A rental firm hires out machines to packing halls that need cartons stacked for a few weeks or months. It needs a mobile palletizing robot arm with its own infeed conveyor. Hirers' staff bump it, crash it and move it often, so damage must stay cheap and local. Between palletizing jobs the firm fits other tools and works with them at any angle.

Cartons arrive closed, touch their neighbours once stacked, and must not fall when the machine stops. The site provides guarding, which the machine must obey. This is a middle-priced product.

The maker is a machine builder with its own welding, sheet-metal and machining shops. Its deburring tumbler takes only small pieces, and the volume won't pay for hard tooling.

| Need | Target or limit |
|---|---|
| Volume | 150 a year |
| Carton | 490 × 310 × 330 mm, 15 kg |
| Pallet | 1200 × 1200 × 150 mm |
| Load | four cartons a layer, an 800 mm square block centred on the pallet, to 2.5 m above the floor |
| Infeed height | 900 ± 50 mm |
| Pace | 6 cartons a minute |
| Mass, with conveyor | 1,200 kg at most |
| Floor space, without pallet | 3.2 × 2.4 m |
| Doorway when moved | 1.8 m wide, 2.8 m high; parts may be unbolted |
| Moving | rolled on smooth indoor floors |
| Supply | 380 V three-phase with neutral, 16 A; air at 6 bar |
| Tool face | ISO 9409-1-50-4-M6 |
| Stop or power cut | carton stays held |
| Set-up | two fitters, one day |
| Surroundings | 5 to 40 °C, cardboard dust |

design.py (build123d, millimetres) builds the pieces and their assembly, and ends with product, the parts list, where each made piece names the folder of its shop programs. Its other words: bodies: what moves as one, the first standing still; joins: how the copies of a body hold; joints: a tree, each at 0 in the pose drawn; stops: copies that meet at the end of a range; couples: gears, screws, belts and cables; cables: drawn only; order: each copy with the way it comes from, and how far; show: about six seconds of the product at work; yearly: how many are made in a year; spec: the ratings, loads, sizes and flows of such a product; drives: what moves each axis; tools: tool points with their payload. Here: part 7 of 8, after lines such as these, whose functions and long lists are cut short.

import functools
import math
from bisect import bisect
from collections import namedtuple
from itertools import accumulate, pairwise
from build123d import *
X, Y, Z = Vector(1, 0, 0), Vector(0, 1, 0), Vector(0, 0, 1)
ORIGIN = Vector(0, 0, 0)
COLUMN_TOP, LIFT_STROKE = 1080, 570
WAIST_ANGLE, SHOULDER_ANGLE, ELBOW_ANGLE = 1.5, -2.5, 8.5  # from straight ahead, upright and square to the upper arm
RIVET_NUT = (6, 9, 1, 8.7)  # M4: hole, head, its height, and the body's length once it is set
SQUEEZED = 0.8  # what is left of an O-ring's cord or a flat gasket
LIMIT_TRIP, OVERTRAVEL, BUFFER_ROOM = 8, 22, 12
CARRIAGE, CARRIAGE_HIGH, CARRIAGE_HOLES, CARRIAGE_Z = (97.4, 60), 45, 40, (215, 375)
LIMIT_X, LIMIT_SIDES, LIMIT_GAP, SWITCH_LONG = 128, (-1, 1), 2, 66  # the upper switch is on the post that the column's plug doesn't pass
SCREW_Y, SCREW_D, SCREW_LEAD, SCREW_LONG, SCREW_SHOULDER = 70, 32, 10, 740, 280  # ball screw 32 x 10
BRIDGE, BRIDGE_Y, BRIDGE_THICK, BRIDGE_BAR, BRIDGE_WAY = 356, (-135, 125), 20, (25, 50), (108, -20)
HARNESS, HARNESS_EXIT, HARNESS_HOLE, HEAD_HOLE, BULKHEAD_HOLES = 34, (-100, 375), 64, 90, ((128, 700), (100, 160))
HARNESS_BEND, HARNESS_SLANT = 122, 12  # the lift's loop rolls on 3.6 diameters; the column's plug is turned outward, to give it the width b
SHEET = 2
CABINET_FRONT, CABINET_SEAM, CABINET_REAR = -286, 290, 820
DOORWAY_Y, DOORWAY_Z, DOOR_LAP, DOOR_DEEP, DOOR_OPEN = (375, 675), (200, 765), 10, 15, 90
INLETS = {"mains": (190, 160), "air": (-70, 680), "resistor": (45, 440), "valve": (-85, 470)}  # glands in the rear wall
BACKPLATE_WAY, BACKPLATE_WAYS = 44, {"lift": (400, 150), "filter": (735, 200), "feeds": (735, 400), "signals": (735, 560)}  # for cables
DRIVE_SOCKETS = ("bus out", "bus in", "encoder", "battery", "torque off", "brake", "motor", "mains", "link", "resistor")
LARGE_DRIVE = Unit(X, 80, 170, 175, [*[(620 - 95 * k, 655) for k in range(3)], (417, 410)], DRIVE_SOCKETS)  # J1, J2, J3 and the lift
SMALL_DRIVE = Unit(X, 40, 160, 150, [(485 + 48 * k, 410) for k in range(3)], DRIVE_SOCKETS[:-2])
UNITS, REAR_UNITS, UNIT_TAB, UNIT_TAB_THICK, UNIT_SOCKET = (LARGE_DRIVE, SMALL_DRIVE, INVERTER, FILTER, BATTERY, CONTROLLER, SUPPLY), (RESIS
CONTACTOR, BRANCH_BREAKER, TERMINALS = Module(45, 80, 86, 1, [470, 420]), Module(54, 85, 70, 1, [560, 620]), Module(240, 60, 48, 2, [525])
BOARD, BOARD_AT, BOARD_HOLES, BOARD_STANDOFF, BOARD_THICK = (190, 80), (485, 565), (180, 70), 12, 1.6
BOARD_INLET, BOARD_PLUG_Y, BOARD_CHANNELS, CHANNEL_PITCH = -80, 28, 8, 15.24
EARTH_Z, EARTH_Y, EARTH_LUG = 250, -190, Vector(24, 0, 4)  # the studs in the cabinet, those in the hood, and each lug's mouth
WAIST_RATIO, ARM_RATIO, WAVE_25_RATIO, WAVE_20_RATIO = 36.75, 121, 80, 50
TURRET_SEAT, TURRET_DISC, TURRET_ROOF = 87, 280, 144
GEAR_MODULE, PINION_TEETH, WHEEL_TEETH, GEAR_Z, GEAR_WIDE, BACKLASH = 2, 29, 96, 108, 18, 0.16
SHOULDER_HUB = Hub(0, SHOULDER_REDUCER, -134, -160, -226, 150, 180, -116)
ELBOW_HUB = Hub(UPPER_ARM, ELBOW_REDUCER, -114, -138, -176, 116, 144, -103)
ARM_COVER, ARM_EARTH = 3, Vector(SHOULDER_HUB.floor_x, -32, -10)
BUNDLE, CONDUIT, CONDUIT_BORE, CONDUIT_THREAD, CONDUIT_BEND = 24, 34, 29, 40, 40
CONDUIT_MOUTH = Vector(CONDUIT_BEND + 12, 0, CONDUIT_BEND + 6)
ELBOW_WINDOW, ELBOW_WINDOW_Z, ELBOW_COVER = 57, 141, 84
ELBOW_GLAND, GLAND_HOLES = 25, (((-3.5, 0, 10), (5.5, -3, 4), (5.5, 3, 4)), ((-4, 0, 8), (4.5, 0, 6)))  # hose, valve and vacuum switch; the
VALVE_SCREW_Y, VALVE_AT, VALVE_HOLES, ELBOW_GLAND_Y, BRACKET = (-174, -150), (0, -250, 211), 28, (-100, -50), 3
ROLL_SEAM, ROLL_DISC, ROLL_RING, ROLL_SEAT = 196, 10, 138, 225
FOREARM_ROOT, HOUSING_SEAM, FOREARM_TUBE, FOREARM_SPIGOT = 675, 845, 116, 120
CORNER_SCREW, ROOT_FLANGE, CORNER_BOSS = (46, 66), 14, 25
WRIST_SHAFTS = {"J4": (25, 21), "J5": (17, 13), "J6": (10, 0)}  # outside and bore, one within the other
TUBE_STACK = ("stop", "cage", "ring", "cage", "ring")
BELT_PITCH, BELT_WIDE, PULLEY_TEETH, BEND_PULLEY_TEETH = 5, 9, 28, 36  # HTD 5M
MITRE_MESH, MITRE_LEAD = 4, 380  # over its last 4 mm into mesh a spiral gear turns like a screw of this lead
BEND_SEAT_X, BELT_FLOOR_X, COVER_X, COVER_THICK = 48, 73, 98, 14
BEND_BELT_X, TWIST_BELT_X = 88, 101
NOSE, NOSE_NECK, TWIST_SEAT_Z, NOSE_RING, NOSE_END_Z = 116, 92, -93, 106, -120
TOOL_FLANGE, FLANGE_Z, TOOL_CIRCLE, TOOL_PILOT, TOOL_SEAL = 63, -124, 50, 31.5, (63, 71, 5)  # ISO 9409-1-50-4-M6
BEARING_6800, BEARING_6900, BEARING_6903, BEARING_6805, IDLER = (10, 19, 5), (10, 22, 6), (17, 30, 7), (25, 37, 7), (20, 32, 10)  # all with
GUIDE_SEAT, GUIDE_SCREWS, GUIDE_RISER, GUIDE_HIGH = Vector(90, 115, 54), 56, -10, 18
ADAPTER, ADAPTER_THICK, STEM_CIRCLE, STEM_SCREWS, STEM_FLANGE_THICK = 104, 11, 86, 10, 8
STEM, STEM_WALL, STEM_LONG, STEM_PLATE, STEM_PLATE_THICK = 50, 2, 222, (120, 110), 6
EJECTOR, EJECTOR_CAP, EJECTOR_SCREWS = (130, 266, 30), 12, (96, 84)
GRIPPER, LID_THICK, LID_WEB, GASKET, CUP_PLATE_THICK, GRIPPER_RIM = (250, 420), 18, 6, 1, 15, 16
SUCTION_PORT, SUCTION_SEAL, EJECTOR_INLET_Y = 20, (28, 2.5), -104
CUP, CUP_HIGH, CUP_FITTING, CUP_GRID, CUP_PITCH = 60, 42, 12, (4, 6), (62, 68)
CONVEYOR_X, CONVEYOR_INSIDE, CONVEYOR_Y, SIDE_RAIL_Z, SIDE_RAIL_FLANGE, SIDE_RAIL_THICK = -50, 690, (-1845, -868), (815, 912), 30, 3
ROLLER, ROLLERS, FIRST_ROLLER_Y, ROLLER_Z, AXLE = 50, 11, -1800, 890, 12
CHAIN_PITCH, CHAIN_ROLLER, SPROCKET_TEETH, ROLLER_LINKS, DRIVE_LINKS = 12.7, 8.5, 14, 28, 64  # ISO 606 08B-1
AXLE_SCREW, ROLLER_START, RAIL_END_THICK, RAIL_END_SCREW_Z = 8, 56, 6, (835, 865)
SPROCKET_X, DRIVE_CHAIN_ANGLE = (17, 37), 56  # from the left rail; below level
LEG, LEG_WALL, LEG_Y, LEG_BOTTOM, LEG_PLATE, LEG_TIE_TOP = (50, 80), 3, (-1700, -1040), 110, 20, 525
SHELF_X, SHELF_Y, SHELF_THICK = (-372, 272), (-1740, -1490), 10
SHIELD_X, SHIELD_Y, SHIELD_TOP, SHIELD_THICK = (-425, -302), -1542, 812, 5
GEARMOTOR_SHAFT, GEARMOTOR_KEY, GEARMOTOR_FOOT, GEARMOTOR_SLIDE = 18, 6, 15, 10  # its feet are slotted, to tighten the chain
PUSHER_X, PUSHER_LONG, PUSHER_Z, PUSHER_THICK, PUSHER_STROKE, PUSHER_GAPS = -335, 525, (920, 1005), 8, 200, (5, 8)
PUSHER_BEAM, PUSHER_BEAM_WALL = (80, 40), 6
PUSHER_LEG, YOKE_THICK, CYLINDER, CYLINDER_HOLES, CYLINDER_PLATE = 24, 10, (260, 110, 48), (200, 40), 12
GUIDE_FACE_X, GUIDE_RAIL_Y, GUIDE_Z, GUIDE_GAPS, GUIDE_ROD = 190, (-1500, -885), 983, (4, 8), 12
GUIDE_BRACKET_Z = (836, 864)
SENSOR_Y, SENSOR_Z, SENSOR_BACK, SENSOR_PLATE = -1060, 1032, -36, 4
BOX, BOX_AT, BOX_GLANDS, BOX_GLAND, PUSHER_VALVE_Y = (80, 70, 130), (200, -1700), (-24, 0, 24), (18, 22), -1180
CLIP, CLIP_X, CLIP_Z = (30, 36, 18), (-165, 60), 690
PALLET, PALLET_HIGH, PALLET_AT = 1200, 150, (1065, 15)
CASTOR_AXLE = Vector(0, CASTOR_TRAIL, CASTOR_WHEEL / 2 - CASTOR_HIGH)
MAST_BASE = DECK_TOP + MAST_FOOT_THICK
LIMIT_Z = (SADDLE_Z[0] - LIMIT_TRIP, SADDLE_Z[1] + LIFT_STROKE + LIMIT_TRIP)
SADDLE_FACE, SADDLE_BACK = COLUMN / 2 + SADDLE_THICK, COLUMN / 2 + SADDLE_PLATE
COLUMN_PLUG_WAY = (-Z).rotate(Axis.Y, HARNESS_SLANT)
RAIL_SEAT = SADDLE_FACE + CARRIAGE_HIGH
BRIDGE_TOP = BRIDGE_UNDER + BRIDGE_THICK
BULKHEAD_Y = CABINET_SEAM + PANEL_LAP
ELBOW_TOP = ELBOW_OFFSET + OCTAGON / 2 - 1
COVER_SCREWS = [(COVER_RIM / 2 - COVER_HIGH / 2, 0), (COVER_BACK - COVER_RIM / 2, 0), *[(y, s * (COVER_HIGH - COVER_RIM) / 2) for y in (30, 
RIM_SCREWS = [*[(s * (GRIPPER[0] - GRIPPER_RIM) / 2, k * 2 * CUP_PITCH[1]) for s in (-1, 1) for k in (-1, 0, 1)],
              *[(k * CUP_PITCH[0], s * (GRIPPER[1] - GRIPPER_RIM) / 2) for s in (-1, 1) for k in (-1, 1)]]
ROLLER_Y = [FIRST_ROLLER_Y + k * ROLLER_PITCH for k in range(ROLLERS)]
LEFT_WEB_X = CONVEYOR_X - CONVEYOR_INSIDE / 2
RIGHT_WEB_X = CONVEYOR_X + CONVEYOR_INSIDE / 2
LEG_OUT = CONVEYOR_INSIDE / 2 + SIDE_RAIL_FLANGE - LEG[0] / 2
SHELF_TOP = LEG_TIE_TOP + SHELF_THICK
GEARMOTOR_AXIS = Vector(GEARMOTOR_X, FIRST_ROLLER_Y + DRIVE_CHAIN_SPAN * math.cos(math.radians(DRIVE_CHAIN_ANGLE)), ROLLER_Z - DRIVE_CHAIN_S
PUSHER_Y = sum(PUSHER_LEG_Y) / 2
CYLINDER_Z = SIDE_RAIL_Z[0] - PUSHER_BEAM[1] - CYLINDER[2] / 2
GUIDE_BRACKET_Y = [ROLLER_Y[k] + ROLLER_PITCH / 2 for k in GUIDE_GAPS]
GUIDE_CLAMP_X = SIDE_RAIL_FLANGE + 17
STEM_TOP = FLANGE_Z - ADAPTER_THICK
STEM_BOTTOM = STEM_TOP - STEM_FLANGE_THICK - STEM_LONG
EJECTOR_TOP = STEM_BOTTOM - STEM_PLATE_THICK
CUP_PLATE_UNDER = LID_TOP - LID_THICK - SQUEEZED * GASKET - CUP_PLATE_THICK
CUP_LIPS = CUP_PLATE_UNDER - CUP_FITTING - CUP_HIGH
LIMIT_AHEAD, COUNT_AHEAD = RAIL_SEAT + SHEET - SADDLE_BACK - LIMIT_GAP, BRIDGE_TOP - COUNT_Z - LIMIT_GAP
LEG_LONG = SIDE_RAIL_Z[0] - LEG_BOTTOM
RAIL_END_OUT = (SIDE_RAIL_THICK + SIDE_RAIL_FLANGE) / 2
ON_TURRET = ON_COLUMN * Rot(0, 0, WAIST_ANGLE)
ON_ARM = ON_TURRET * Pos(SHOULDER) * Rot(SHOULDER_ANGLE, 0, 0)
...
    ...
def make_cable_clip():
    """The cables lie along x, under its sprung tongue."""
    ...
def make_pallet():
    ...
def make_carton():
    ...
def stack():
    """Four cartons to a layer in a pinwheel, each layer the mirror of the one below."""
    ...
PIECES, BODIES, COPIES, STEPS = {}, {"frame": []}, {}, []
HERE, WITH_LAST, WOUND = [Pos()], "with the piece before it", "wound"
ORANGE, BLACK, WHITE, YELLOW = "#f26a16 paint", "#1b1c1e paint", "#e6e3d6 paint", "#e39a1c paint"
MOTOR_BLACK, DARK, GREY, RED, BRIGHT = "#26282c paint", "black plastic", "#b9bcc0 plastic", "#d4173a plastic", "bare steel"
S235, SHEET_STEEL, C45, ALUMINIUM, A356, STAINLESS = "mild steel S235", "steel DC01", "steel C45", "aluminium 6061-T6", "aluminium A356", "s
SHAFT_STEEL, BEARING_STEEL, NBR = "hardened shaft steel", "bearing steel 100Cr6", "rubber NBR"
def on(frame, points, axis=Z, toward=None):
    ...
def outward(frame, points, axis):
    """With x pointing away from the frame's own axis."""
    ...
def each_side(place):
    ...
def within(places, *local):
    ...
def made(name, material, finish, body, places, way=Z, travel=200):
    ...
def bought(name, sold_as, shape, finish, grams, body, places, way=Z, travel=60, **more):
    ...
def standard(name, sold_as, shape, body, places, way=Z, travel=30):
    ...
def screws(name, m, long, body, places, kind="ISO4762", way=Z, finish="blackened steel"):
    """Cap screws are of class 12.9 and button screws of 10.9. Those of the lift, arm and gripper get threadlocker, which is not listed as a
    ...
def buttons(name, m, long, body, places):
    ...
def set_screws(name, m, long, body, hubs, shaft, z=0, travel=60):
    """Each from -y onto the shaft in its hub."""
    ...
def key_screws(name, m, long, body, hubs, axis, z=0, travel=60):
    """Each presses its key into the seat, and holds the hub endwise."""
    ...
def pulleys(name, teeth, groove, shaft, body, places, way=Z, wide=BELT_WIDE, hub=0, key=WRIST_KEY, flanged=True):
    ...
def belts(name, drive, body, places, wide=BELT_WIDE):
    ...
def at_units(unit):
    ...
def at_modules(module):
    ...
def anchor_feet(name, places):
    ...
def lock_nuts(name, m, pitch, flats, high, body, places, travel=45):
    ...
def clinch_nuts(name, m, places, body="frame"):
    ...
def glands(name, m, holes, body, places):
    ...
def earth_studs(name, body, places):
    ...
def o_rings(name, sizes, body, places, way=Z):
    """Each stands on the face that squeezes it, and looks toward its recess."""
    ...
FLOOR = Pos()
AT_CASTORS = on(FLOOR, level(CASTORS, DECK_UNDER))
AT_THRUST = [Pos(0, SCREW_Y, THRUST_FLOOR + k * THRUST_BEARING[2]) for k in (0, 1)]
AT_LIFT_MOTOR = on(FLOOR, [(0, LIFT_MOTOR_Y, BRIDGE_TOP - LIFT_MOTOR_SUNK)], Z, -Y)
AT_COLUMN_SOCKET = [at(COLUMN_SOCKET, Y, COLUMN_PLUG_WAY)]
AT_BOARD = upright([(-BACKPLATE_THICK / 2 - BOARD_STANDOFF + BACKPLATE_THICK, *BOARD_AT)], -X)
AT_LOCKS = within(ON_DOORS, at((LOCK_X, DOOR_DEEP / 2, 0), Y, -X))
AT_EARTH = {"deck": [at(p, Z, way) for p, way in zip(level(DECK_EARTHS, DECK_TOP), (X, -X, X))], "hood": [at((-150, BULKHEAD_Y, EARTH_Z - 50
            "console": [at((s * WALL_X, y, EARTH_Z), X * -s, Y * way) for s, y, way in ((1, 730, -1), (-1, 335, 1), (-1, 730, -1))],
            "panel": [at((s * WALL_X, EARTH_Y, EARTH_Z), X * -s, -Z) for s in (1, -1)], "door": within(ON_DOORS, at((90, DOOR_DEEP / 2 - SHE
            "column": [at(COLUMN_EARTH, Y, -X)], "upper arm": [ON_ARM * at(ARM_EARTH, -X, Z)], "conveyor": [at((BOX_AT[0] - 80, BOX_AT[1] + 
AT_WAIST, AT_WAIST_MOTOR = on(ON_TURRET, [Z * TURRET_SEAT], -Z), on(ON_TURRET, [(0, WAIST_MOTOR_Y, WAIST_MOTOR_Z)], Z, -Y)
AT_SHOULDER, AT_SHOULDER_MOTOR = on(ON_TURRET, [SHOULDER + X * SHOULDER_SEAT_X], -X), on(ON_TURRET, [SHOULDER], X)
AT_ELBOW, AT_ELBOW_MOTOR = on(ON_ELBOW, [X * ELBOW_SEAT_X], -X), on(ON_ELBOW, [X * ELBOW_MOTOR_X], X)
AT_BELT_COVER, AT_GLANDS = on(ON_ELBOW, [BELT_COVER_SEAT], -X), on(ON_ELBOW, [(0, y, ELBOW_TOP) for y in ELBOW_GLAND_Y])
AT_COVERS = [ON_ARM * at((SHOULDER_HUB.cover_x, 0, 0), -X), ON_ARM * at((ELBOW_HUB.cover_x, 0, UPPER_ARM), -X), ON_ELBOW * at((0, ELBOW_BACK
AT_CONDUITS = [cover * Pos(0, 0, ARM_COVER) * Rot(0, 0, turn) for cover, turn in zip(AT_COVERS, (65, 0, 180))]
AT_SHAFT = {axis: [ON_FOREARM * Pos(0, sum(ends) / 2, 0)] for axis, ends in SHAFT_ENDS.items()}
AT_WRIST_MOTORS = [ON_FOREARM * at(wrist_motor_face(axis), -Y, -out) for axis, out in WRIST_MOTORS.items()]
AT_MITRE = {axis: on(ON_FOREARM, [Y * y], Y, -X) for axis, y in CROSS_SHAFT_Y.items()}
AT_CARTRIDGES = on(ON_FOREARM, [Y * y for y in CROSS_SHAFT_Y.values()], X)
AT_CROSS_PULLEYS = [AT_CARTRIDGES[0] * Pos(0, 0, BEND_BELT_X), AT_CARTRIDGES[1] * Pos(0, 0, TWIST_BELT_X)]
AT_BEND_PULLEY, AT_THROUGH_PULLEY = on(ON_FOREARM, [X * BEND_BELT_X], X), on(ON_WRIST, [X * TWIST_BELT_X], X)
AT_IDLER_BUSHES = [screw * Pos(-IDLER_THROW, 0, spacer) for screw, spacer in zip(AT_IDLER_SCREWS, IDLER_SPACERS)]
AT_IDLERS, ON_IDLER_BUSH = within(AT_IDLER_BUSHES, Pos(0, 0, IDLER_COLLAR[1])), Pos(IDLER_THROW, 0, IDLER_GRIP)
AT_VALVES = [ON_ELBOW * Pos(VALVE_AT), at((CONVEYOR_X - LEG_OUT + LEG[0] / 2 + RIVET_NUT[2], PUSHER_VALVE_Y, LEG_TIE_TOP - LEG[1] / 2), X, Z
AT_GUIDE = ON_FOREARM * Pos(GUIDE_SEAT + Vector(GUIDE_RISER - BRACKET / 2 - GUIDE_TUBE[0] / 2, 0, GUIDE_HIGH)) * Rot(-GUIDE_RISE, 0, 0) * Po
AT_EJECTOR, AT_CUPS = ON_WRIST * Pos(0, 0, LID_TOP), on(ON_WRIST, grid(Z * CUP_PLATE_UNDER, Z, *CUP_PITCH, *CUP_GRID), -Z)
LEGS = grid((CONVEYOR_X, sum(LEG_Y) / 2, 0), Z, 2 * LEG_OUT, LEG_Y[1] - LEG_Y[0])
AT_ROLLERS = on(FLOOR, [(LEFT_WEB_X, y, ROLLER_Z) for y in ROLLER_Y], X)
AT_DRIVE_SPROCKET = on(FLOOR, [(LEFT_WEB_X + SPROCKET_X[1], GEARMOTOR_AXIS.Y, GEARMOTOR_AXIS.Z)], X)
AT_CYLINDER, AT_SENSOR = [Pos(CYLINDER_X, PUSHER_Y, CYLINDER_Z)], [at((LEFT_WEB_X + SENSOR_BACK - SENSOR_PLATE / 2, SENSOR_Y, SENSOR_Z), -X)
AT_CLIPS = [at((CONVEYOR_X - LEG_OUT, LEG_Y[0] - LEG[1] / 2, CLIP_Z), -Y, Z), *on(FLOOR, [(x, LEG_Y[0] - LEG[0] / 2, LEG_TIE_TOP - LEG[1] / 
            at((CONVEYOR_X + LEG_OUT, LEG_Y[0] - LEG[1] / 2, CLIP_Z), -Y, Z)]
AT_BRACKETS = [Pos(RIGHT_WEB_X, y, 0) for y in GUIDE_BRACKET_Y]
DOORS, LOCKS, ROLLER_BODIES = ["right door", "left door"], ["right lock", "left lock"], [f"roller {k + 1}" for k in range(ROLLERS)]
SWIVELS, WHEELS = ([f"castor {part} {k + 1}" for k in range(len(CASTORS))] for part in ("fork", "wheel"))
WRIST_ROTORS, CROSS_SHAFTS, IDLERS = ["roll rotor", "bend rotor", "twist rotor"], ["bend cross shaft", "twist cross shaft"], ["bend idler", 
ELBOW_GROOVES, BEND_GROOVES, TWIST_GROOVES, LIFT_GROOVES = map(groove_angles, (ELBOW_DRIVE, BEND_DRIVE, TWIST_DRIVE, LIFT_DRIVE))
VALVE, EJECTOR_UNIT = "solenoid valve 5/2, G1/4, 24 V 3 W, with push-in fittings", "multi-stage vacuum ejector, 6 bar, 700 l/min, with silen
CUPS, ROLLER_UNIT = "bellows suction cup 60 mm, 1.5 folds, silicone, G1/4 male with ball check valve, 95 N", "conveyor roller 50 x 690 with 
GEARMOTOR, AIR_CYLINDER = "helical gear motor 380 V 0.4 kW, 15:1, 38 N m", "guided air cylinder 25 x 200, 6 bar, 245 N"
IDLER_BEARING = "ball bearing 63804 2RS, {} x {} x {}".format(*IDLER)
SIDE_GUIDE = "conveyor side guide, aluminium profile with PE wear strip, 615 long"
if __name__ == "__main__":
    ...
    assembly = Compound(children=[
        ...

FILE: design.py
        *bought("Idler inner", IDLER_BEARING, make_ring(IDLER[0], 24, IDLER[2]), BRIGHT, 9, "wrist housing", AT_IDLERS, Z, 30),  # Idler inner
        *bought("Idler outer", IDLER_BEARING, make_ring(24.5, *IDLER[1:]), BRIGHT, 15, IDLERS, AT_IDLERS, WITH_LAST),  # Idler outer

        *screws("Bend idler screw", 5, 20, "wrist housing", within(AT_IDLER_BUSHES[:1], ON_IDLER_BUSH)),  # Bend idler screw
        *screws("Twist idler screw", 5, 35, "wrist housing", within(AT_IDLER_BUSHES[1:], ON_IDLER_BUSH)),  # Twist idler screw
        *pulleys("Bend cross pulley", PULLEY_TEETH, BEND_GROOVES[1], WRIST_SHAFTS["J6"][0], CROSS_SHAFTS[0], AT_CROSS_PULLEYS[:1]),  # Bend cross pulley
        *belts("Bend belt", BEND_DRIVE, "wrist housing", AT_BEND_PULLEY),  # Bend belt
        *pulleys("Twist cross pulley", PULLEY_TEETH, TWIST_GROOVES[1], WRIST_SHAFTS["J6"][0], CROSS_SHAFTS[1], AT_CROSS_PULLEYS[1:]),  # Twist cross pulley
        *pulleys("Through pulley", PULLEY_TEETH, TWIST_GROOVES[0] + SHOULDER_ANGLE + ELBOW_ANGLE, WRIST_SHAFTS["J6"][0], "through shaft", AT_THROUGH_PULLEY, flanged=False),  # Through pulley
        *key_screws("Pulley set screw: cross", 4, 12, [*CROSS_SHAFTS, "through shaft"], AT_CROSS_PULLEYS + AT_THROUGH_PULLEY, "J6", 0, 100),  # Pulley set screw
        *screws("Key way plug", 8, 8, "wrist housing", on(ON_FOREARM, [KEY_WAY], -Z), "ISO4026"),  # Key way plug
        *belts("Twist belt", TWIST_DRIVE, "wrist housing", on(ON_FOREARM, [X * TWIST_BELT_X], X)),  # Twist belt
        *made("Wrist cover", ALUMINIUM, ORANGE, "wrist housing", on(ON_FOREARM, [X * COVER_X], X)),  # Wrist cover
        *screws("Wrist cover screw", 4, 16, "wrist housing", on(ON_FOREARM, [(COVER_X + COVER_THICK - 4, y, z) for y, z in COVER_SCREWS], X)),  # Wrist cover screw
        *screws("Elbow through screw", 8, 200, "forearm", outward(ON_FOREARM, corner_screws(FOREARM_ROOT - ROOT_FLANGE, True), -Y), way=[Z * 250, X * 300]),  # Elbow through screw

        *made("Shoulder cover", "aluminium 5052-H32", ORANGE, "upper arm", AT_COVERS[:1]),  # Shoulder cover
        *made("Elbow cover", "aluminium 5052-H32", ORANGE, "upper arm", AT_COVERS[1:2]),  # Elbow cover
        *made("Rear cover", "aluminium 5052-H32", ORANGE, "forearm", AT_COVERS[2:]),  # Rear cover
        *bought("Conduit elbow", f"swept conduit bend 90 degrees, M{CONDUIT_THREAD}x1.5, for {CONDUIT}", make_conduit_elbow(), DARK, 55, ["upper arm", "upper arm", "forearm"], AT_CONDUITS, material="PA6"),  # Conduit elbow
        *lock_nuts("Conduit nut", CONDUIT_THREAD, 1.5, 46, 4, ["upper arm", "upper arm", "forearm"], within(AT_COVERS, at(ORIGIN, -Z))),  # Conduit nut
        *buttons("Cover screw: arm", 5, 10, "upper arm", [p for cover, hub in zip(AT_COVERS, (SHOULDER_HUB, ELBOW_HUB)) for p in on(cover, ring(Z * ARM_COVER, Z, hub.cover - 14, 6))]),  # Cover screw
        *buttons("Rear cover screw", 5, 12, "forearm", on(AT_COVERS[2], ring(Z * ARM_COVER, Z, ELBOW_COVER - 14, 4))),  # Rear cover screw
        *glands("Air gland", ELBOW_GLAND, GLAND_HOLES[0], "forearm", AT_GLANDS[:1]),  # Air gland
        *glands("Elbow gland", ELBOW_GLAND, GLAND_HOLES[1], "forearm", AT_GLANDS[1:]),  # Elbow gland
        *made("Valve bracket", SHEET_STEEL, "zinc steel", "forearm", [ON_ELBOW * Pos(0, 0, ELBOW_TOP)]),  # Valve bracket
        *clinch_nuts("Clinch nut M4: valve", 4, on(AT_VALVES[0], grid(Z * -BRACKET, Z, VALVE_HOLES, 0, 2, 1), -Z), "forearm"),  # Clinch nut M4
        *buttons("Bracket screw: valve", 5, 10, "forearm", on(ON_ELBOW, [(0, y, ELBOW_TOP + BRACKET) for y in VALVE_SCREW_Y])),  # Bracket screw
        *bought("Vacuum valve", VALVE, make_valve_body(), "aluminium", 210, "forearm", AT_VALVES[:1]),  # Vacuum valve
        *bought("Vacuum valve coil", VALVE, make_valve_coil(), DARK, 90, "forearm", AT_VALVES[:1], WITH_LAST),  # Vacuum valve coil
        *screws("Valve screw: vacuum", 4, 55, "forearm", on(AT_VALVES[0], grid(Z * 48, Z, VALVE_HOLES, 0, 2, 1)), finish="zinc steel"),  # Valve screw
        *made("Guide post", STAINLESS, "stainless steel", "wrist housing", [ON_FOREARM * Pos(GUIDE_SEAT)]),  # Guide post
        *made("Hose guide", STAINLESS, "stainless steel", "wrist housing", [AT_GUIDE], -X),  # Hose guide
        *buttons("Guide post screw", 5, 12, "wrist housing", on(ON_FOREARM, grid(GUIDE_SEAT + Z * BRACKET, Z, 0, GUIDE_SCREWS, 1, 2))),  # Guide post screw
        *standard("Tool dowel", "ISO2338 6x20", make_dowel(6, 20), "gripper", on(ON_WRIST, spots(Z * (FLANGE_Z + 10), Z, TOOL_CIRCLE, [0]), -Z)),  # Tool dowel
        *made("Tool adapter", ALUMINIUM, "aluminium", "gripper", [ON_WRIST], -Z),  # Tool adapter
        *screws("Adapter screw", 6, 12, "gripper", on(ON_WRIST, ring(Z * (STEM_TOP + 6.5), -Z, TOOL_CIRCLE, 4), -Z)),  # Adapter screw
        *made("Stem flange", STAINLESS, "stainless steel", "gripper", [ON_WRIST * Pos(0, 0, STEM_TOP)]),  # Stem flange
        *made("Stem tube", STAINLESS, "stainless steel", "gripper", [ON_WRIST * Pos(0, 0, STEM_BOTTOM + STEM_LONG / 2)], -Z),  # Stem tube
        *made("Stem plate", STAINLESS, "stainless steel", "gripper", [ON_WRIST * Pos(0, 0, EJECTOR_TOP)], -Z),  # Stem plate
        *screws("Stem screw", 6, 16, "gripper", on(ON_WRIST, ring(Z * (STEM_TOP - STEM_FLANGE_THICK), -Z, STEM_CIRCLE, STEM_SCREWS), -Z), finish="zinc steel"),  # Stem screw
        *made("Gripper lid", ALUMINIUM, "aluminium", "gripper", [AT_EJECTOR * Pos(0, 0, -LID_THICK / 2)]),  # Gripper lid
        *made("Gripper gasket", NBR, "black rubber", "gripper", [ON_WRIST * Pos(0, 0, CUP_PLATE_UNDER + CUP_PLATE_THICK - (1 - SQUEEZED) * GASKET / 2)], -Z),  # Gripper gasket
        *made("Cup plate", ALUMINIUM, "aluminium", "gripper", [ON_WRIST * Pos(0, 0, CUP_PLATE_UNDER + CUP_PLATE_THICK / 2)], -Z),  # Cup plate
        *screws("Cup plate screw", 5, 20, "gripper", on(ON_WRIST, level(RIM_SCREWS, CUP_PLATE_UNDER + 6), -Z)),  # Cup plate screw
        *bought("Cup fitting", CUPS, make_g14_fitting(12, CUP_FITTING + 9), "nickel", 25, "gripper", AT_CUPS, material="brass"),  # Cup fitting
        *bought("Suction cup", CUPS, make_bellows_cup(), "#c8123c rubber", 18, "gripper", AT_CUPS, WITH_LAST, material="silicone"),  # Suction cup
        *o_rings("Ejector O-ring", SUCTION_SEAL, "gripper", [AT_EJECTOR]),  # Ejector O-ring
        *bought("Ejector", EJECTOR_UNIT, make_ejector(), "aluminium", 950, "gripper", [AT_EJECTOR]),  # Ejector
        *bought("Ejector cap", EJECTOR_UNIT, make_ejector_cap(), RED, 40, "gripper", within([AT_EJECTOR], *each_side(Pos(0, EJECTOR_CAP - EJECTOR[1] / 2, 0))), WITH_LAST),  # Ejector cap
        *bought("Hose fitting", "push-in fitting G1/4 for 10 hose", make_g14_fitting(16, 24), "nickel", 22, "gripper", [AT_EJECTOR * Pos(0, EJECTOR_INLET_Y, EJECTOR[2])], material="brass"),  # Hose fitting
        *bought("Vacuum switch", "vacuum switch G1/4, 24 V, PNP", make_g14_fitting(22, 30), DARK, 45, "gripper", [AT_EJECTOR * Pos(0, -EJECTOR_INLET_Y, EJECTOR[2])]),  # Vacuum switch
        *screws("Ejector screw", 6, 45, "gripper", on(ON_WRIST, grid(Z * STEM_BOTTOM, Z, *EJECTOR_SCREWS)), finish="zinc steel"),  # Ejector screw

        *made("Conveyor leg", S235, WHITE, "frame", [at(p, Z, way) for p, way in zip(level(LEGS, LEG_BOTTOM + LEG_LONG / 2), (X, X, X, -X))]),  # Conveyor leg
        *made("Leg cap", S235, WHITE, "frame", on(FLOOR, level(LEGS, SIDE_RAIL_Z[0] - LEG_WALL))),  # Leg cap
        *made("Leg plate", S235, WHITE, "frame", on(FLOOR, level(LEGS, LEG_BOTTOM - LEG_PLATE)), -Z),  # Leg plate
        *made("Side tie", S235, WHITE, "frame", [Pos(CONVEYOR_X + s * LEG_OUT, sum(LEG_Y) / 2, LEG_TIE_TOP - LEG[1] / 2) for s in (-1, 1)], Z, 400),  # Side tie
        *made("Cross tie", S235, WHITE, "frame", [Pos(CONVEYOR_X, y, LEG_TIE_TOP - LEG[1] / 2) for y in (*LEG_Y, SHELF_Y[1] - LEG[0])], Z, 400),  # Cross tie
        *made("Motor shelf", S235, WHITE, "frame", [Pos(0, 0, LEG_TIE_TOP)], Z, 400),  # Motor shelf
        *earth_studs("Earth stud: conveyor", "frame", AT_EARTH["conveyor"]),  # Earth stud
        *made("Left rail", S235, WHITE, "frame", [Pos(LEFT_WEB_X, 0, 0)]),  # Left rail
        *made("Right rail", S235, WHITE, "frame", [Pos(RIGHT_WEB_X, 0, 0)]),  # Right rail
        *clinch_nuts("Clinch nut M6: rail", 6, on(FLOOR, [(RIGHT_WEB_X, y, z) for y in GUIDE_BRACKET_Y for z in GUIDE_BRACKET_Z], -X)),  # Clinch nut M6
        *clinch_nuts("Clinch nut M5: guard", 5, on(FLOOR, guard_screws(LEFT_WEB_X, SIDE_RAIL_Z[1] - SIDE_RAIL_THICK) + sensor_screws(LEFT_WEB_X, SIDE_RAIL_Z[1] - SIDE_RAIL_THICK), -Z)),  # Clinch nut M5
        *made("Rail end", S235, WHITE, "frame", [Pos(CONVEYOR_X + s * (CONVEYOR_INSIDE / 2 + RAIL_END_OUT), CONVEYOR_Y[1], 0) for s in (-1, 1)], Y, 20),  # Rail end
        *made("Rail cap", S235, WHITE, "frame", [Pos(CONVEYOR_X + s * (CONVEYOR_INSIDE / 2 + RAIL_END_OUT), CONVEYOR_Y[0] + SIDE_RAIL_THICK, 0) for s in (-1, 1)], -Y, 20),  # Rail cap
        *made("Pusher beam", S235, WHITE, "frame", [Pos(CONVEYOR_X, PUSHER_Y, SIDE_RAIL_Z[0] - PUSHER_BEAM[1] / 2)], X, 800),  # Pusher beam
        *bought("Beam plug", "ribbed tube plug 80 x 40", make_tube_plug(*PUSHER_BEAM, PUSHER_BEAM_WALL), DARK, 16, "frame",
                [p for s in (-1, 1) for p in on(FLOOR, [(CONVEYOR_X + s * (CONVEYOR_INSIDE / 2 + SIDE_RAIL_FLANGE), PUSHER_Y, SIDE_RAIL_Z[0] - PUSHER_BEAM[1] / 2)], X * s, Y)], Z, 18, material="LDPE"),  # Beam plug
        *standard("Foot nut: conveyor", "ISO4032 M16", make_nut(16, 24, 14.8), "frame", on(FLOOR, level(LEGS, LEG_BOTTOM - LEG_PLATE), -Z)),  # Foot nut
        *anchor_feet("Anchor foot: conveyor", on(FLOOR, LEGS)),  # Anchor foot
        *bought("Pusher cylinder", AIR_CYLINDER, make_cylinder_body(), "aluminium", 2300, "frame", AT_CYLINDER, -Z, 100),  # Pusher cylinder
        *bought("Pusher rods", AIR_CYLINDER, make_cylinder_rods(), "chrome", 1400, "pusher", AT_CYLINDER, WITH_LAST),  # Pusher rods
        *screws("Cylinder screw", 6, 55, "frame", on(FLOOR, cylinder_screws(CYLINDER_Z - CYLINDER[2] / 2), -Z)),  # Cylinder screw
        *made("Pusher yoke", S235, YELLOW, "pusher", [Pos(PUSHER_X + PUSHER_THICK, 0, 0)], -Z, 100),  # Pusher yoke
        *screws("Yoke screw", 6, 20, "pusher", on(FLOOR, yoke_screws(PUSHER_X + PUSHER_THICK), -X)),  # Yoke screw
        *bought("Rivet nut", "knurled steel rivet nut M4, set in a wall of 3", make_rivet_nut(), "zinc steel", 1.5, "frame", on(AT_VALVES[1], grid(Z * -RIVET_NUT[2], Z, VALVE_HOLES, 0, 2, 1)), Z, 14, material=S235),  # Rivet nut
        *bought("Pusher valve", VALVE, make_valve_body(), "aluminium", 210, "frame", AT_VALVES[1:]),  # Pusher valve
        *bought("Pusher valve coil", VALVE, make_valve_coil(), DARK, 90, "frame", AT_VALVES[1:], WITH_LAST),  # Pusher valve coil
        *screws("Pusher valve screw", 4, 60, "frame", on(AT_VALVES[1], grid(Z * 48, Z, VALVE_HOLES, 0, 2, 1)), finish="zinc steel"),  # Pusher valve screw
        *bought("Gear motor", GEARMOTOR, make_gearmotor(), "#45484c paint", 11500, "frame", [Pos(GEARMOTOR_AXIS)], Z, 60),  # Gear motor
        *bought("Gear motor shaft", GEARMOTOR, make_gearmotor_shaft(), BRIGHT, 250, "conveyor drive", AT_DRIVE_SPROCKET, WITH_LAST),  # Gear motor shaft
        *standard("Gear motor washer", "ISO7089 M8", make_ring(8.4, 16, 1.6), "frame", on(FLOOR, gearmotor_screws(SHELF_TOP + GEARMOTOR_FOOT)), Z, 10),  # Gear motor washer
        *screws("Gear motor screw", 8, 25, "frame", on(FLOOR, gearmotor_screws(SHELF_TOP + GEARMOTOR_FOOT + 1.6))),  # Gear motor screw
        *bought("Drive sprocket", "sprocket 08B, 14 teeth, bored 18 with keyway", make_drive_sprocket(), "blackened steel", 280, "conveyor drive", AT_DRIVE_SPROCKET, -Z, 50, material=C45),  # Drive sprocket
        *set_screws("Sprocket set screw", 6, 10, "conveyor drive", AT_DRIVE_SPROCKET, GEARMOTOR_SHAFT, 19),  # Sprocket set screw
        *made("Chain shield", S235, YELLOW, "frame", HERE, Y, 100),  # Chain shield
        *buttons("Shield screw: chain", 5, 12, "frame", on(FLOOR, shield_screws(SHELF_TOP + SHIELD_THICK))),  # Shield screw
        *bought("Junction box", "junction box IP65 with terminals and glands, 400 V 16 A", make_junction_box(), "#e4e2d8 plastic", 260, "frame", [Pos(*BOX_AT, SHELF_TOP)]),  # Junction box
        *buttons("Box screw", 5, 10, "frame", on(FLOOR, box_screws(SHELF_TOP + 4))),  # Box screw
        *bought("Cable clip", "self-adhesive nylon cable clip 30 x 36", make_cable_clip(), "white plastic", 8, "frame", AT_CLIPS, Z, 20, material="PA6"),  # Cable clip
        *bought("Guide bracket", "side guide bracket for 12 rod", make_guide_bracket(), DARK, 190, "frame", AT_BRACKETS, X, material="PA6-GF30"),  # Guide bracket
        *screws("Guide bracket screw", 6, 16, "frame", within(AT_BRACKETS, *on(Pos(), [(SIDE_RAIL_THICK + 9, 0, z) for z in GUIDE_BRACKET_Z], X))),  # Guide bracket screw
        *bought("Roller axle", ROLLER_UNIT, make_roller_axle(), "zinc steel", 610, "frame", AT_ROLLERS, Y, 100),  # Roller axle
        *bought("Roller", ROLLER_UNIT, make_roller(), "zinc steel", 1500, ROLLER_BODIES, AT_ROLLERS, WITH_LAST),  # Roller
        *screws("Axle screw", AXLE_SCREW, 16, "frame", [p for s in (-1, 1) for p in on(FLOOR, [(CONVEYOR_X + s * (CONVEYOR_INSIDE / 2 + SIDE_RAIL_THICK), y, ROLLER_Z) for y in ROLLER_Y], X * s)], "ISO4017", finish="zinc steel"),  # Axle screw
        *bought("Roller chain", f"roller chain 08B-1, {ROLLER_LINKS} links", make_chain(ROLLER_LINKS), "blackened steel", 250, "frame", [AT_ROLLERS[k] * Pos(0, 0, SPROCKET_X[k % 2]) for k in range(ROLLERS - 1)], WOUND),  # Roller chain
        *bought("Drive chain", f"roller chain 08B-1, {DRIVE_LINKS} links", make_chain(DRIVE_LINKS, -DRIVE_CHAIN_ANGLE * SPROCKET_TEETH / 360), "blackened steel", 570, "frame",
                [AT_ROLLERS[0] * Pos(0, 0, SPROCKET_X[1]) * Rot(0, 0, -DRIVE_CHAIN_ANGLE)], WOUND),  # Drive chain
        *made("Chain guard", SHEET_STEEL, YELLOW, "frame", [Pos(LEFT_WEB_X, 0, 0)], Z, 120),  # Chain guard
        *made("Guard end", SHEET_STEEL, YELLOW, "frame", [Pos(LEFT_WEB_X, CONVEYOR_Y[0] + SHEET, 0)], -Y, 20),  # Guard end
        *buttons("Guard screw", 5, 8, "frame", on(FLOOR, guard_screws(LEFT_WEB_X, SIDE_RAIL_Z[1] + SHEET))),  # Guard screw
        *made("Sensor bracket", S235, BLACK, "frame", [Pos(LEFT_WEB_X, 0, 0)]),  # Sensor bracket
        *buttons("Shield screw: sensor bracket", 5, 12, "frame", on(FLOOR, sensor_screws(LEFT_WEB_X, SIDE_RAIL_Z[1] + SHEET + SENSOR_PLATE))),  # Shield screw
        *bought("Carton sensor", "diffuse photoelectric sensor M18, 24 V, PNP, 600 mm", make_barrel_sensor(18, 70, 40), DARK, 70, "frame", AT_SENSOR),  # Carton sensor
        *lock_nuts("Sensor nut", 18, 1, 24, 4, "frame", within(AT_SENSOR, at(Z * -SENSOR_PLATE, -Z))),  # Sensor nut
        *made("Pusher", S235, YELLOW, "pusher", [Pos(PUSHER_X, 0, 0)], Z, 300),  # Pusher
        *screws("Pusher screw", 6, 16, "pusher", on(FLOOR, pusher_screws(PUSHER_X + PUSHER_THICK + YOKE_THICK), X)),  # Pusher screw
        *made("End stop", S235, WHITE, "frame", HERE, Y, 60),  # End stop
        *clinch_nuts("Clinch nut M6: end stop", 6, on(FLOOR, end_stop_screws(CONVEYOR_Y[1] + SIDE_RAIL_THICK), Y)),  # Clinch nut M6
        *screws("End stop screw", 6, 16, "frame", [at(p, -Y, X * math.copysign(1, p.X)) for p in end_stop_screws(CONVEYOR_Y[1] - RAIL_END_THICK)], way=[Z * 18, X * 150], finish="zinc steel"),  # End stop screw
        *bought("Guide profile", SIDE_GUIDE, make_guide_profile(), "aluminium", 400, "frame", [Pos(GUIDE_FACE_X, 0, GUIDE_Z)], -X),  # Guide profile
        *bought("Guide strip", SIDE_GUIDE, make_guide_strip(), "#1f9a62 plastic", 200, "frame", [Pos(GUIDE_FACE_X, 0, GUIDE_Z)], WITH_LAST, material="HDPE"),  # Guide strip
        *bought("Guide rod", "adjusting rod 12 x 210 with M8 stud", make_guide_rod(), "stainless steel", 190, "frame", on(FLOOR, [(GUIDE_FACE_X + 22, y, GUIDE_Z) for y in GUIDE_BRACKET_Y], X), Z, 30, material=STAINLESS),  # Guide rod
        *bought("Star knob", "star knob 40 with M8 stud", make_star_knob(), DARK, 28, "frame", within(AT_BRACKETS, Pos(GUIDE_CLAMP_X, 0, GUIDE_Z + GUIDE_ROD / 2))),  # Star knob

        *bought("Pallet", "plastic pallet 1200 x 1200", make_pallet(), "#1d5fb8 plastic", 18000, "frame", [Pos(*PALLET_AT)], X, 300, prop=True, material="HDPE"),  # Pallet
        *bought("Carton", "carton 490 x 310 x 330", make_carton(), "#b88a62 paint", 900, "frame", stack(), Z, 400, prop=True, material="card"),  # Carton
    ])


# ======== The product


def copies(name):
    return list(COPIES.get(name, ()))


@functools.cache
def box_of(copy):
    return next(line[copy] for line in COPIES.values() if copy in line).bounding_box(optimal=False)


def joined(how, *names):
    """Joins the copies of each named piece to those of the last one that they touch."""
    touch = lambda a, b: all(low < other_high + 0.2 and other_low < high + 0.2 for low, high, other_low, other_high in zip(a.min, a.max, b.min, b.max))
    return [[a, b, how] for name in names[:-1] for a in copies(name) for b in copies(names[-1]) if touch(box_of(a), box_of(b))]


def steps(first, last=None, share=(0, 1)):
    """The steps from one piece to another; of several like sets, only that share."""
    names, mine = list(COPIES), {copy for line in COPIES.values() for k, copy in enumerate(line) if k * share[1] // len(line) == share[0]}
    chosen = names[names.index(first):names.index(last or first) + 1] if names else []
    found = [{**step, "put": [copy for copy in step["put"] if copy in mine]} for step in STEPS if step["of"] in chosen]
    return [{key: value for key, value in step.items() if key != "of"} for step in found if step["put"]]


def singly(name, at_once=1):
    return [{**step, "put": step["put"][k:k + at_once]} for step in steps(name) for k in range(0, len(step["put"]), at_once)]


def stacked(tube):
    """A wrist tube, and what is pushed into its ends."""
    parts = 2 * TUBE_STACK
    return steps(tube) + [step for k, kind in enumerate(parts) for step in steps(f"{tube} {kind}", share=(parts[:k].count(kind), parts.count(kind)))]


def group(name, inner, way, travel, frame=FLOOR):
    """Built aside, then put in as one."""
    return [{"group": name, "steps": inner}, {"put": [f"@{name}"], "from": direction(frame, way), "travel": travel}]


def meshed(name, inner, gear, hand, travel):
    """A group that goes in along the axis of its spiral mitre gear, and turns a little as the teeth meet."""
    path = [[c * far for c in direction(gear, Z)] for far in (MITRE_MESH, travel)]
    return [{"group": name, "steps": inner}, {"put": [f"@{name}"], "path": path, "lead": hand * MITRE_LEAD, "at": point(gear)}]


def point(frame, p=ORIGIN):
    return [round(c, 3) for c in (frame * Pos(p)).position]


def direction(frame, way):
    return [round(c, 6) for c in (frame * Pos(way)).position - frame.position]


def hinge(name, carrier, moves, frame, axis=Z, p=ORIGIN, **more):
    return {"name": name, "type": "hinge", "on": carrier, "moves": moves, "at": point(frame, p), "axis": direction(frame, axis), **more}


def spindle(name, carrier, frame, axis=Z, p=ORIGIN, **more):
    """A body that turns all round, on a joint of its own name."""
    return hinge(name, carrier, name, frame, axis, p, **more)


def geared(follows, drive, ratio, first, second, **more):
    return {"follows": follows, "drive": drive, "ratio": ratio, "between": [first, second], **more}


def belted(follows, drive, first, second, belt):
    return {"follows": follows, "drive": drive, "between": [first, second], "belt": belt}


def driven(joint, motor, rated, peak, speed, number=1, **more):
    return {"joint": joint, "by": [f"{motor} stator-{number}", f"{motor} rotor-{number}"], "rated": rated, "peak": peak, "speed": speed, "brake": True, **more}


def via(body, frame, p, way=None):
    return [body, point(frame, p), *([direction(frame, Vector(way).normalized())] if way else [])]


def run(body, frame, *points):
    return [via(body, frame, p) for p in points]


def fixed(*points):
    return run("frame", FLOOR, *points)


def cable(d, *through, finish="black rubber"):
    return {"d": d, "finish": finish, "through": list(through)}


def plug(body, place, s, which):
    """Into a servo's power plug (0) or encoder plug (1)."""
    mouth, way = servo_plugs(s)[which]
    return via(body, place, mouth, -way)


def back(*vias):
    """The same way from its other end."""
    return [[body, p, *[[-c for c in way] for way in ways]] for body, p, *ways in vias[::-1]]


def socket(unit, name, number=0):
    """Out of a socket on a unit's face."""
    seat = unit_sockets(unit.wide, unit.high, unit.deep, len(unit.sockets))[unit.sockets.index(name)]
    return via("frame", at_units(unit)[number], seat + Z * UNIT_SOCKET, Z)


def terminal(module, way, row, number=0):
    return via("frame", at_modules(module)[number], module_terminals(module.wide, module.high, module.deep)[2 * way + row], Z)


def board_plug(x, y):
    return via("frame", AT_BOARD[0], (x, y, BOARD_THICK + 10), Z)


def brake_channel(k):
    return board_plug((k - (BOARD_CHANNELS - 1) / 2) * CHANNEL_PITCH, -BOARD_PLUG_Y)


def ahead(end, toward):
    """Where a lead from that socket or terminal has turned toward a point, in front of all the units on its side."""
    p, goal = Vector(0, *end[1][1:]), Vector(0, *list(toward)[1:])
    return via("frame", FLOOR, p + (goal - p).normalized() * min(WIRING_BEND, (goal - p).length / 2 - 1) + X * WIRING_X[end[1][0] > 0], goal - p)


def lead(d, start, end, *between, finish="grey rubber"):
    """From one socket or terminal into another."""
    return cable(d, start, *between, *back(end), finish=finish)


def patch(d, start, end):
    """A lead that stays on one side of the backplate."""
    turns = [ahead(start, end[1]), *back(ahead(end, start[1]))]
    return lead(d, start, end, *turns[:1 + (math.dist(turns[0][1], turns[1][1]) > d)])


def to_backplate(start, p):
    """From a socket or terminal through a point in one of the backplate's ways."""
    side, front = math.copysign(1, start[1][0]), p + X * WIRING_X[start[1][0] > 0]
    return [ahead(start, p), *back(ahead(via("frame", FLOOR, front), start[1])), *[via("frame", FLOOR, q, X * -side) for q in (front - X * (side * WIRING_BEND), p)]]


def crossing(way, *leads):
    """Leads, as (diameter, start, end), that pass one way in the backplate side by side."""
    places = ring((0, *BACKPLATE_WAYS[way]), X, BACKPLATE_WAY - 15, len(leads))
    return [lead(d, start, end, *to_backplate(start, p), *back(*to_backplate(end, p)[:-1])) for (d, start, end), p in zip(leads, places)]


def routed(d, start, points, *rest, finish="grey rubber"):
    """From a socket or terminal on the backplate by fixed points to the rest of its way."""
    return cable(d, start, ahead(start, points[0]), *fixed(*points), *rest, finish=finish)


def from_behind(place, deep, x=0, y=0):
    return via("frame", place, (x, y, -deep), Z)


def lug(body, place, outward=1):
    return via(body, place, EARTH_LUG, X * outward)


def earth_wire(*through):
    return cable(4, *through, finish=GREEN_YELLOW)


def through_wall(name, dx=0):
    x, z = INLETS[name]
    return [via("frame", FLOOR, (x + dx, CABINET_REAR + y, z), Y) for y in (-8, 28)]

def through_bulkhead(which, dx=0, dz=0):
    x, z = BULKHEAD_HOLES[which]
    return via("frame", FLOOR, (x + dx, BULKHEAD_Y, z + dz), -Y)


def lift_loop():
    """The harness from the bulkhead's grip: down along one post, and round to the column's plug at the other."""
    (x, z), mouth = BULKHEAD_HOLES[0], Vector(point(AT_COLUMN_SOCKET[0], connector_mouth(HARNESS_HOLE)))
    drop = Vector(x, BULKHEAD_Y - HARNESS_BEND, z - HARNESS_BEND)
    centre = Vector(x - HARNESS_BEND, drop.Y, mouth.Z - HARNESS_BEND * math.sin(math.radians(HARNESS_SLANT)) - OVERTRAVEL / 2)
    turns = [(X.rotate(Axis.Y, angle), angle / 180) for angle in range(0, 181, 45)]
    loop = [via("column", FLOOR, centre + out * HARNESS_BEND + Y * (mouth.Y - drop.Y) * share, Y.cross(out)) for out, share in turns]
    return cable(HARNESS, through_bulkhead(0), via("frame", FLOOR, drop, -Z), *loop, via("column", FLOOR, mouth, -COLUMN_PLUG_WAY))


def limit_lead(k):
    """Both run along the post on -x; the upper switch's crosses under the mast's tie."""
    x, z = LIMIT_SIDES[k] * LIMIT_X, LIMIT_Z[k]
    rise = [*[via("frame", FLOOR, (-LIMIT_X, 285, up), Z) for up in (210, z - 90)], *[via("frame", FLOOR, (s * (LIMIT_X - 40), y, z - 50), X) for s, y in ((-1, 285), (1, 252))]]
    return into_hood(terminal(TERMINALS, 14 + k, LOWER), 2 + k, *fixed((40, 302, 150), (-60, 302, 150)), *rise * k,
                     via("frame", FLOOR, (x, 252, z - 14 * k), Z if k else -Y), via("frame", FLOOR, (x, RAIL_SEAT + SHEET + SWITCH_LONG - LIMIT_AHEAD, z), -Y))


def into_hood(start, k, *rest):
    """One of four leads from the control side, through the backplate's lowest way and the bulkhead's lower hole."""
    p = ring((0, *BACKPLATE_WAYS["lift"]), X, BACKPLATE_WAY / 2, 4)[k]
    return cable(4, start, *to_backplate(start, p), through_bulkhead(1, -18, 6 * k - 9), *rest)


def into_column(k):
    """One of four leads that lie on the mast's foot and rise through the bridge."""
    p = ring((*BRIDGE_WAY, BRIDGE_TOP), Z, 20, 4)[k]
    lane, up = (137, 101, 112, 124)[k], MAST_BASE + 7
    return [*[via("frame", FLOOR, (lane, y, up), -Y) for y in (RAIL_SEAT, BRIDGE_Y[1])], via("frame", FLOOR, (p.X, p.Y + 45, up + 8 * (k < 2)), -Y), via("frame", FLOOR, p, Z)]


def in_clip(k, across_clip, way=1):
    return via("frame", AT_CLIPS[k], (0, across_clip, CLIP[2] / 2), X * way)


def along_conveyor(k):
    """One of three leads through the clips of the front cross tie and the right leg, and over into a gland of the junction box."""
    side = 10 * (k - 1)
    return [in_clip(1, side), in_clip(2, side), *fixed((255 - side, LEG_Y[0] - 50, 520 + side)), in_clip(3, side), *fixed((255 - side, LEG_Y[0] - 46, CLIP_Z + 65 - side)),
            via("frame", FLOOR, (BOX_AT[0] + BOX_GLANDS[k], BOX_AT[1], SHELF_TOP + BOX[2] + BOX_GLAND[1]), -Z)]


def to_conveyor(k):
    """From the rear wall along the deck, over the floor and up the left leg."""
    way = ((-215, 915, 160), (-350, 870, 130), (-420, 700, 112), (-420, 560, 111), (-420, 100, 111), (-450, -700, 113), (-480, -910, 120), (-490, -1000, 60), (-495, -1150, 6), (-480, -1700, 6), (-420, -1790, 60), (-405, -1752, 300), (-370, -1752, 450))
    return fixed(*shifted(way, X * (-12 * k)))


def box_side(dx, z):
    return via("frame", FLOOR, (BOX_AT[0] + dx, BOX_AT[1] + BOX[1] / 2, SHELF_TOP + z), Y)


def through_conduit(body, number, outward):
    return [via(body, AT_CONDUITS[number], p, way * outward) for p, way in ((Z * -10, Z), (Z * 6, Z), (CONDUIT_MOUTH, X))][::outward]


def out_of_elbow(gland, hole):
    x, y, _ = GLAND_HOLES[gland][hole]
    return [via("forearm", ON_ELBOW, IN_ELBOW, -Y), *[via("forearm", AT_GLANDS[gland], (x, y, z), Z) for z in (-7, 25)]]


LOWER, UPPER, WIRING_X, WIRING_BEND = 0, 1, (-165, 218), 40
DRIVES = [(unit, k) for unit in (LARGE_DRIVE, SMALL_DRIVE) for k in range(len(unit.places))]
LIFT_AXIS, AT_DRIVES = 3, {name: [socket(unit, name, k) for unit, k in DRIVES if name in unit.sockets] for name in DRIVE_SOCKETS}
ELBOW_MOTOR, TOP_OF_TUBE, IN_ELBOW = AT_ELBOW_MOTOR[0] * Rot(0, 0, -90), Z * (TURRET_ROOF - 20), (0, -5, ELBOW_WINDOW_Z)
BLACK_CABLE, HOSE_RED, SLEEVE_GREY, GREEN_YELLOW = "black rubber", "#f0324b rubber", "#6d6562 rubber", "#9fbf26 rubber"
OVER_THE_STACK = {"lift": LIFT_STROKE, "J2": 4, "J3": -38, "J5": 34}

product = {
    "name": "Mobile carton palletizer",
    "yearly": 150,
    "pieces": PIECES,
    "bodies": BODIES,
    "joins": [
        *joined("weld", "Eye boss", "End beam", "Short tie", "Front deck", "Front beam"), *joined("weld", "End beam", "Short tie", "Spine beam", "Front deck", "Neck beam"),
        *joined("weld", "Base tie", "Rear deck", "Outrigger block", "Spine beam"), *joined("weld", "Base tie", "Rear deck"), *joined("weld", "Nut bar", "Outrigger block", "Outrigger"),
        *joined("press", "Tube plug", "End beam"), *joined("press", "Tube plug", "Spine beam"),
        *joined("weld", "Mast post", "Bridge bar", "Mast foot"), *joined("weld", "Mast tie", "Mast post"), *joined("weld", "Nut plate", "Saddle", "Column head", "Column tube"),
        *joined("weld", "Cabinet nose", "Bulkhead", "Cabinet top"), *joined("weld", "Earth stud: hood", "Bulkhead"), *joined("weld", "Earth stud: panel", "Side panel"),
        *joined("weld", "Desk", "Earth stud: console", "Hinge pin half", "Console side"), *joined("weld", "Earth stud: door", "Hinge socket half", "Door"),
        *joined("press", "Clinch nut M5: nose", "Cabinet nose"), *joined("press", "Clinch nut M5: bulkhead", "Bulkhead"),
        *joined("press", "Clinch nut M4: console", "Console side"), *joined("press", "Clinch nut M4: desk", "Desk"),
        *joined("press", "Board standoff", "Backplate"), *joined("press", "Clinch nut M4: valve", "Valve bracket"),
        *joined("press", "Clinch nut M6: rail", "Right rail"), *joined("press", "Clinch nut M5: guard", "Left rail"), *joined("press", "Clinch nut M6: end stop", "End stop"), *joined("crimp", "Rivet nut", "Side tie"),
        *joined("snap", "Bulkhead grip", "Bulkhead bush", "Bulkhead"), *joined("snap", "Backplate bush", "Backplate"),
        *joined("snap", "Main breaker", "Contactor", "Safety relay", "Control breaker", "Branch breaker", "Fuse block", "Terminal row", "DIN rail"),
        *joined("press", "Waist seal", "Shoulder seal", "Turret"), *joined("press", "Elbow seal", "Elbow housing"), *joined("press", "Flange seal", "Nose ring"),
        *joined("press", "Shoulder end cap", "Shoulder reducer output"), *joined("press", "Elbow end cap", "Elbow reducer output"),
        *joined("press", "Foot dowel", "Stop pin", "Arm foot"), *joined("press", "Stop sleeve", "Stop pin"), *joined("press", "Roll dowel", "Roll disc"), *joined("press", "Tool dowel", "Tool flange"),
        *joined("glue", "Roll tube ring", "Roll tube"), *joined("glue", "Bend tube ring", "Bend tube"), *joined("press", "Cartridge seal", "Cartridge"), *joined("press", "Idler inner", "Idler bush"),
        # On the h6 shafts an inner ring is a transition fit, and is secured with retaining compound
        *joined("press", "Plate bearing inner", "Roll tube"), *joined("press", "Plate bearing outer", "Motor plate"),
        *joined("press", "Disc bearing inner", "Bend tube"), *joined("press", "Disc bearing outer", "Roll disc"),
        *joined("snap", "Gear circlip", "Twist shaft"), *joined("press", "Front bearing inner", "Twist shaft"), *joined("press", "Front bearing outer", "Wrist housing"),
        *joined("press", "Wrist bearing inner: cartridge", "Cross shaft"), *joined("press", "Wrist bearing outer: cartridge", "Cartridge"),
        *joined("press", "Wrist bearing inner: pulley", "Wrist bearing inner: cap", "Through shaft"), *joined("press", "Wrist bearing outer: pulley", "Bend pulley"), *joined("press", "Wrist bearing outer: cap", "Wrist cap"),
        *joined("press", "Ejector cap", "Ejector"), *joined("weld", "Hose guide", "Guide post"), *joined("weld", "Stem flange", "Stem plate", "Stem tube"),
        *joined("press", "Beam plug", "Pusher beam"), *joined("weld", "Leg cap", "Leg plate", "Side tie", "Cross tie", "Left rail", "Right rail", "Conveyor leg"), *joined("weld", "Side tie", "Motor shelf", "Cross tie"),
        *joined("weld", "Earth stud: conveyor", "Motor shelf"), *joined("weld", "Rail end", "Rail cap", "Pusher beam", "Left rail"), *joined("weld", "Rail end", "Rail cap", "Pusher beam", "Right rail"),
        *joined("weld", "Guard end", "Chain guard"), *joined("glue", "Cable clip", "Cross tie"), *joined("glue", "Cable clip", "Conveyor leg"),
        *joined("rests", "Carton", "Pallet"), *[join for join in joined("rests", "Carton", "Carton") if box_of(join[0]).min.Z > box_of(join[1]).min.Z + 1]],
    "joints": [
        {"name": "lift", "type": "slide", "on": "frame", "moves": "column", "at": [0, SADDLE_FACE, CARRIAGE_Z[0]], "axis": [0, 0, 1], "range": [-OVERTRAVEL, LIFT_STROKE + OVERTRAVEL]},
        # J1 to J3 have their whole range only clear of the pallet and the conveyor, and the controller keeps them off these
        hinge("J1", "column", "turret", ON_TURRET, range=[-165 - WAIST_ANGLE, 165 - WAIST_ANGLE], after=OVER_THE_STACK),
        hinge("J2", "turret", "upper arm", ON_ARM, X, range=[-90 - SHOULDER_ANGLE, 155 - SHOULDER_ANGLE], after={"lift": LIFT_STROKE, "J1": -38, "J3": -135}),
        hinge("J3", "upper arm", "forearm", ON_ELBOW, X, range=[-200 - ELBOW_ANGLE, 75 - ELBOW_ANGLE], after={"lift": LIFT_STROKE, "J5": -84}),
        # J4 and J6 have the bare arm's range. With the gripper's hose on, the controller holds each to half a turn either way
        hinge("J4", "forearm", "wrist housing", ON_FOREARM, Y, Y * ROLL_SEAM, range=[-360, 360]),
        hinge("J5", "wrist housing", "wrist", ON_WRIST, X, range=[side * 120 - 90 + SHOULDER_ANGLE + ELBOW_ANGLE for side in (-1, 1)]),
        hinge("J6", "wrist", "gripper", ON_WRIST, Z, Z * FLANGE_Z, range=[-360, 360]),
        spindle("lift screw", "frame", AT_THRUST[0]), spindle("lift rotor", "frame", AT_LIFT_MOTOR[0]),
        spindle("waist input", "turret", ON_TURRET, Z, Z * GEAR_Z), spindle("waist rotor", "turret", AT_WAIST_MOTOR[0]),
        spindle("shoulder rotor", "turret", AT_SHOULDER_MOTOR[0]), spindle("elbow rotor", "forearm", AT_ELBOW_MOTOR[0]),
        spindle("roll input", "forearm", AT_SHAFT["J4"][0], Y), *[spindle(name, "forearm", motor, -Z) for name, motor in zip(WRIST_ROTORS, AT_WRIST_MOTORS)],
        spindle("bend tube", "wrist housing", AT_MITRE["J5"][0]), spindle("twist shaft", "wrist housing", AT_MITRE["J6"][0]),
        *[spindle(name, "wrist housing", cartridge) for name, cartridge in zip(CROSS_SHAFTS, AT_CARTRIDGES)],
        *[spindle(name, "wrist housing", idler) for name, idler in zip(IDLERS, AT_IDLERS)],
        spindle("bend input", "wrist housing", AT_BEND_PULLEY[0]), spindle("through shaft", "wrist", ON_WRIST, X), spindle("twist input", "wrist", ON_WRIST, Z, Z * TWIST_SEAT_Z),
        *[spindle(name, "frame", place, range=[-DOOR_OPEN, DOOR_OPEN - 3], holds_by="hand") for name, place in zip(DOORS, ON_DOORS)],
        *[spindle(name, door, place, range=[-90, 0], after={door: -DOOR_OPEN}, holds_by=[f"Lock handle-{k}", f"Lock housing-{k}"]) for k, name, door, place in zip((1, 2), LOCKS, DOORS, AT_LOCKS)],
        *[spindle(name, "frame", place) for name, place in zip(SWIVELS, AT_CASTORS)], *[spindle(name, fork, place, X, CASTOR_AXLE) for name, fork, place in zip(WHEELS, SWIVELS, AT_CASTORS)],
        spindle("conveyor drive", "frame", AT_DRIVE_SPROCKET[0]), *[spindle(name, "frame", place) for name, place in zip(ROLLER_BODIES, AT_ROLLERS)],
        {"name": "pusher", "type": "slide", "on": "frame", "moves": "pusher", "at": point(AT_CYLINDER[0]), "axis": [1, 0, 0], "range": [0, PUSHER_STROKE]}],
    "stops": [{"joint": "lift", "at": -OVERTRAVEL, "between": ["Saddle-1", "Lower buffer-1"]}, {"joint": "lift", "at": LIFT_STROKE + OVERTRAVEL, "between": ["Saddle-1", "Upper buffer-1"]},
              *[{"joint": "pusher", "at": end, "between": ["Pusher rods-1", "Pusher cylinder-1"]} for end in (0, PUSHER_STROKE)]],
    # The wrist's shafts lie one within the other, so J4 also turns the motors of J5 and J6, and J5 that of J6. Each couple has its own axis only
    "couples": [
        geared("lift screw", "lift", -360 / SCREW_LEAD, "Ball screw-1", "Ball nut-1", unit=True), belted("lift rotor", "lift screw", "Lift motor pulley-1", "Screw pulley-1", "Lift belt-1"),
        geared("waist input", "J1", -WAIST_RATIO, "Waist reducer input-1", "Waist reducer output-1", unit=True),
        geared("waist rotor", "waist input", -WHEEL_TEETH / PINION_TEETH, "Pinion-1", "Centre gear-1"),
        geared("shoulder rotor", "J2", ARM_RATIO, "Shoulder reducer input-1", "Shoulder reducer output-1", unit=True),
        geared("elbow rotor", "J3", -ARM_RATIO, "Elbow reducer input-1", "Elbow reducer output-1", unit=True),
        geared("roll input", "J4", -WAVE_25_RATIO, "Roll wave generator-1", "Roll reducer output-1", unit=True),
        belted("roll rotor", "roll input", "Wrist motor pulley-1", "Roll tube pulley-1", "Motor belt-1"),
        geared("bend input", "J5", -WAVE_25_RATIO, "Bend wave generator-1", "Bend reducer output-1", unit=True),
        belted("bend cross shaft", "bend input", "Bend cross pulley-1", "Bend pulley-1", "Bend belt-1"),
        geared("bend tube", "bend cross shaft", -1, "Bend mitre gear-1", "Cross mitre gear-1"),
        belted("bend rotor", "bend tube", "Wrist motor pulley-2", "Bend tube pulley-1", "Motor belt-2"),
        geared("twist input", "J6", -WAVE_20_RATIO, "Twist wave generator-1", "Twist reducer output-1", unit=True),
        geared("through shaft", "twist input", -1, "Through mitre gear-1", "Stub mitre gear-1"),
        belted("twist cross shaft", "through shaft", "Twist cross pulley-1", "Through pulley-1", "Twist belt-1"),
        geared("twist shaft", "twist cross shaft", -1, "Twist mitre gear-1", "Cross mitre gear-2"),
        belted("twist rotor", "twist shaft", "Wrist motor pulley-3", "Twist shaft pulley-1", "Motor belt-3"),
        belted("roller 1", "conveyor drive", "Roller-1", "Drive sprocket-1", "Drive chain-1"),
        *[belted(f"roller {k + 1}", f"roller {k}", f"Roller-{k + 1}", f"Roller-{k}", f"Roller chain-{k}") for k in range(1, ROLLERS)]],
    # Each rating is the lower of the motor's, after its gearing and losses, and the reducer's; the speeds are those of the bare arm. With a carton on, the controller keeps
    #   the gripper hanging down and its sideways acceleration under 5 m/s2 (J1 at 110 degrees a second over the far carton): that asks 68 N m of J4 and J5, and tilts J1's
    #   bearing by less than its 2450 N m. Held out level, gripper and carton would ask 133 N m, which J4 and J5 give for a short time only.
    # The motor of J6 turns with J4 as well as with J5
    "drives": [
        driven("lift", "Lift", 10000, 20000, 150), driven("J1", "Waist", 930, 2450, 170), driven("J2", "Shoulder", 1600, 4000, 170), driven("J3", "Elbow", 600, 1500, 152),
        driven("J4", "Wrist", 76, 178, 350), driven("J5", "Wrist", 82, 178, 333, 2, **{"with": "J4"}), driven("J6", "Wrist", 33, 73, 600, 3, **{"with": "J5"}),
        {"joint": "conveyor drive", "by": ["Gear motor-1", "Gear motor shaft-1"], "rated": 38, "peak": 70, "speed": 560},
        {"joint": "pusher", "by": ["Pusher cylinder-1", "Pusher rods-1"], "rated": 200, "peak": 225, "speed": 300}],
    "tools": [{"on": "Cup plate-1", "at": point(ON_WRIST, Z * CUP_LIPS), "payload_kg": 15}],
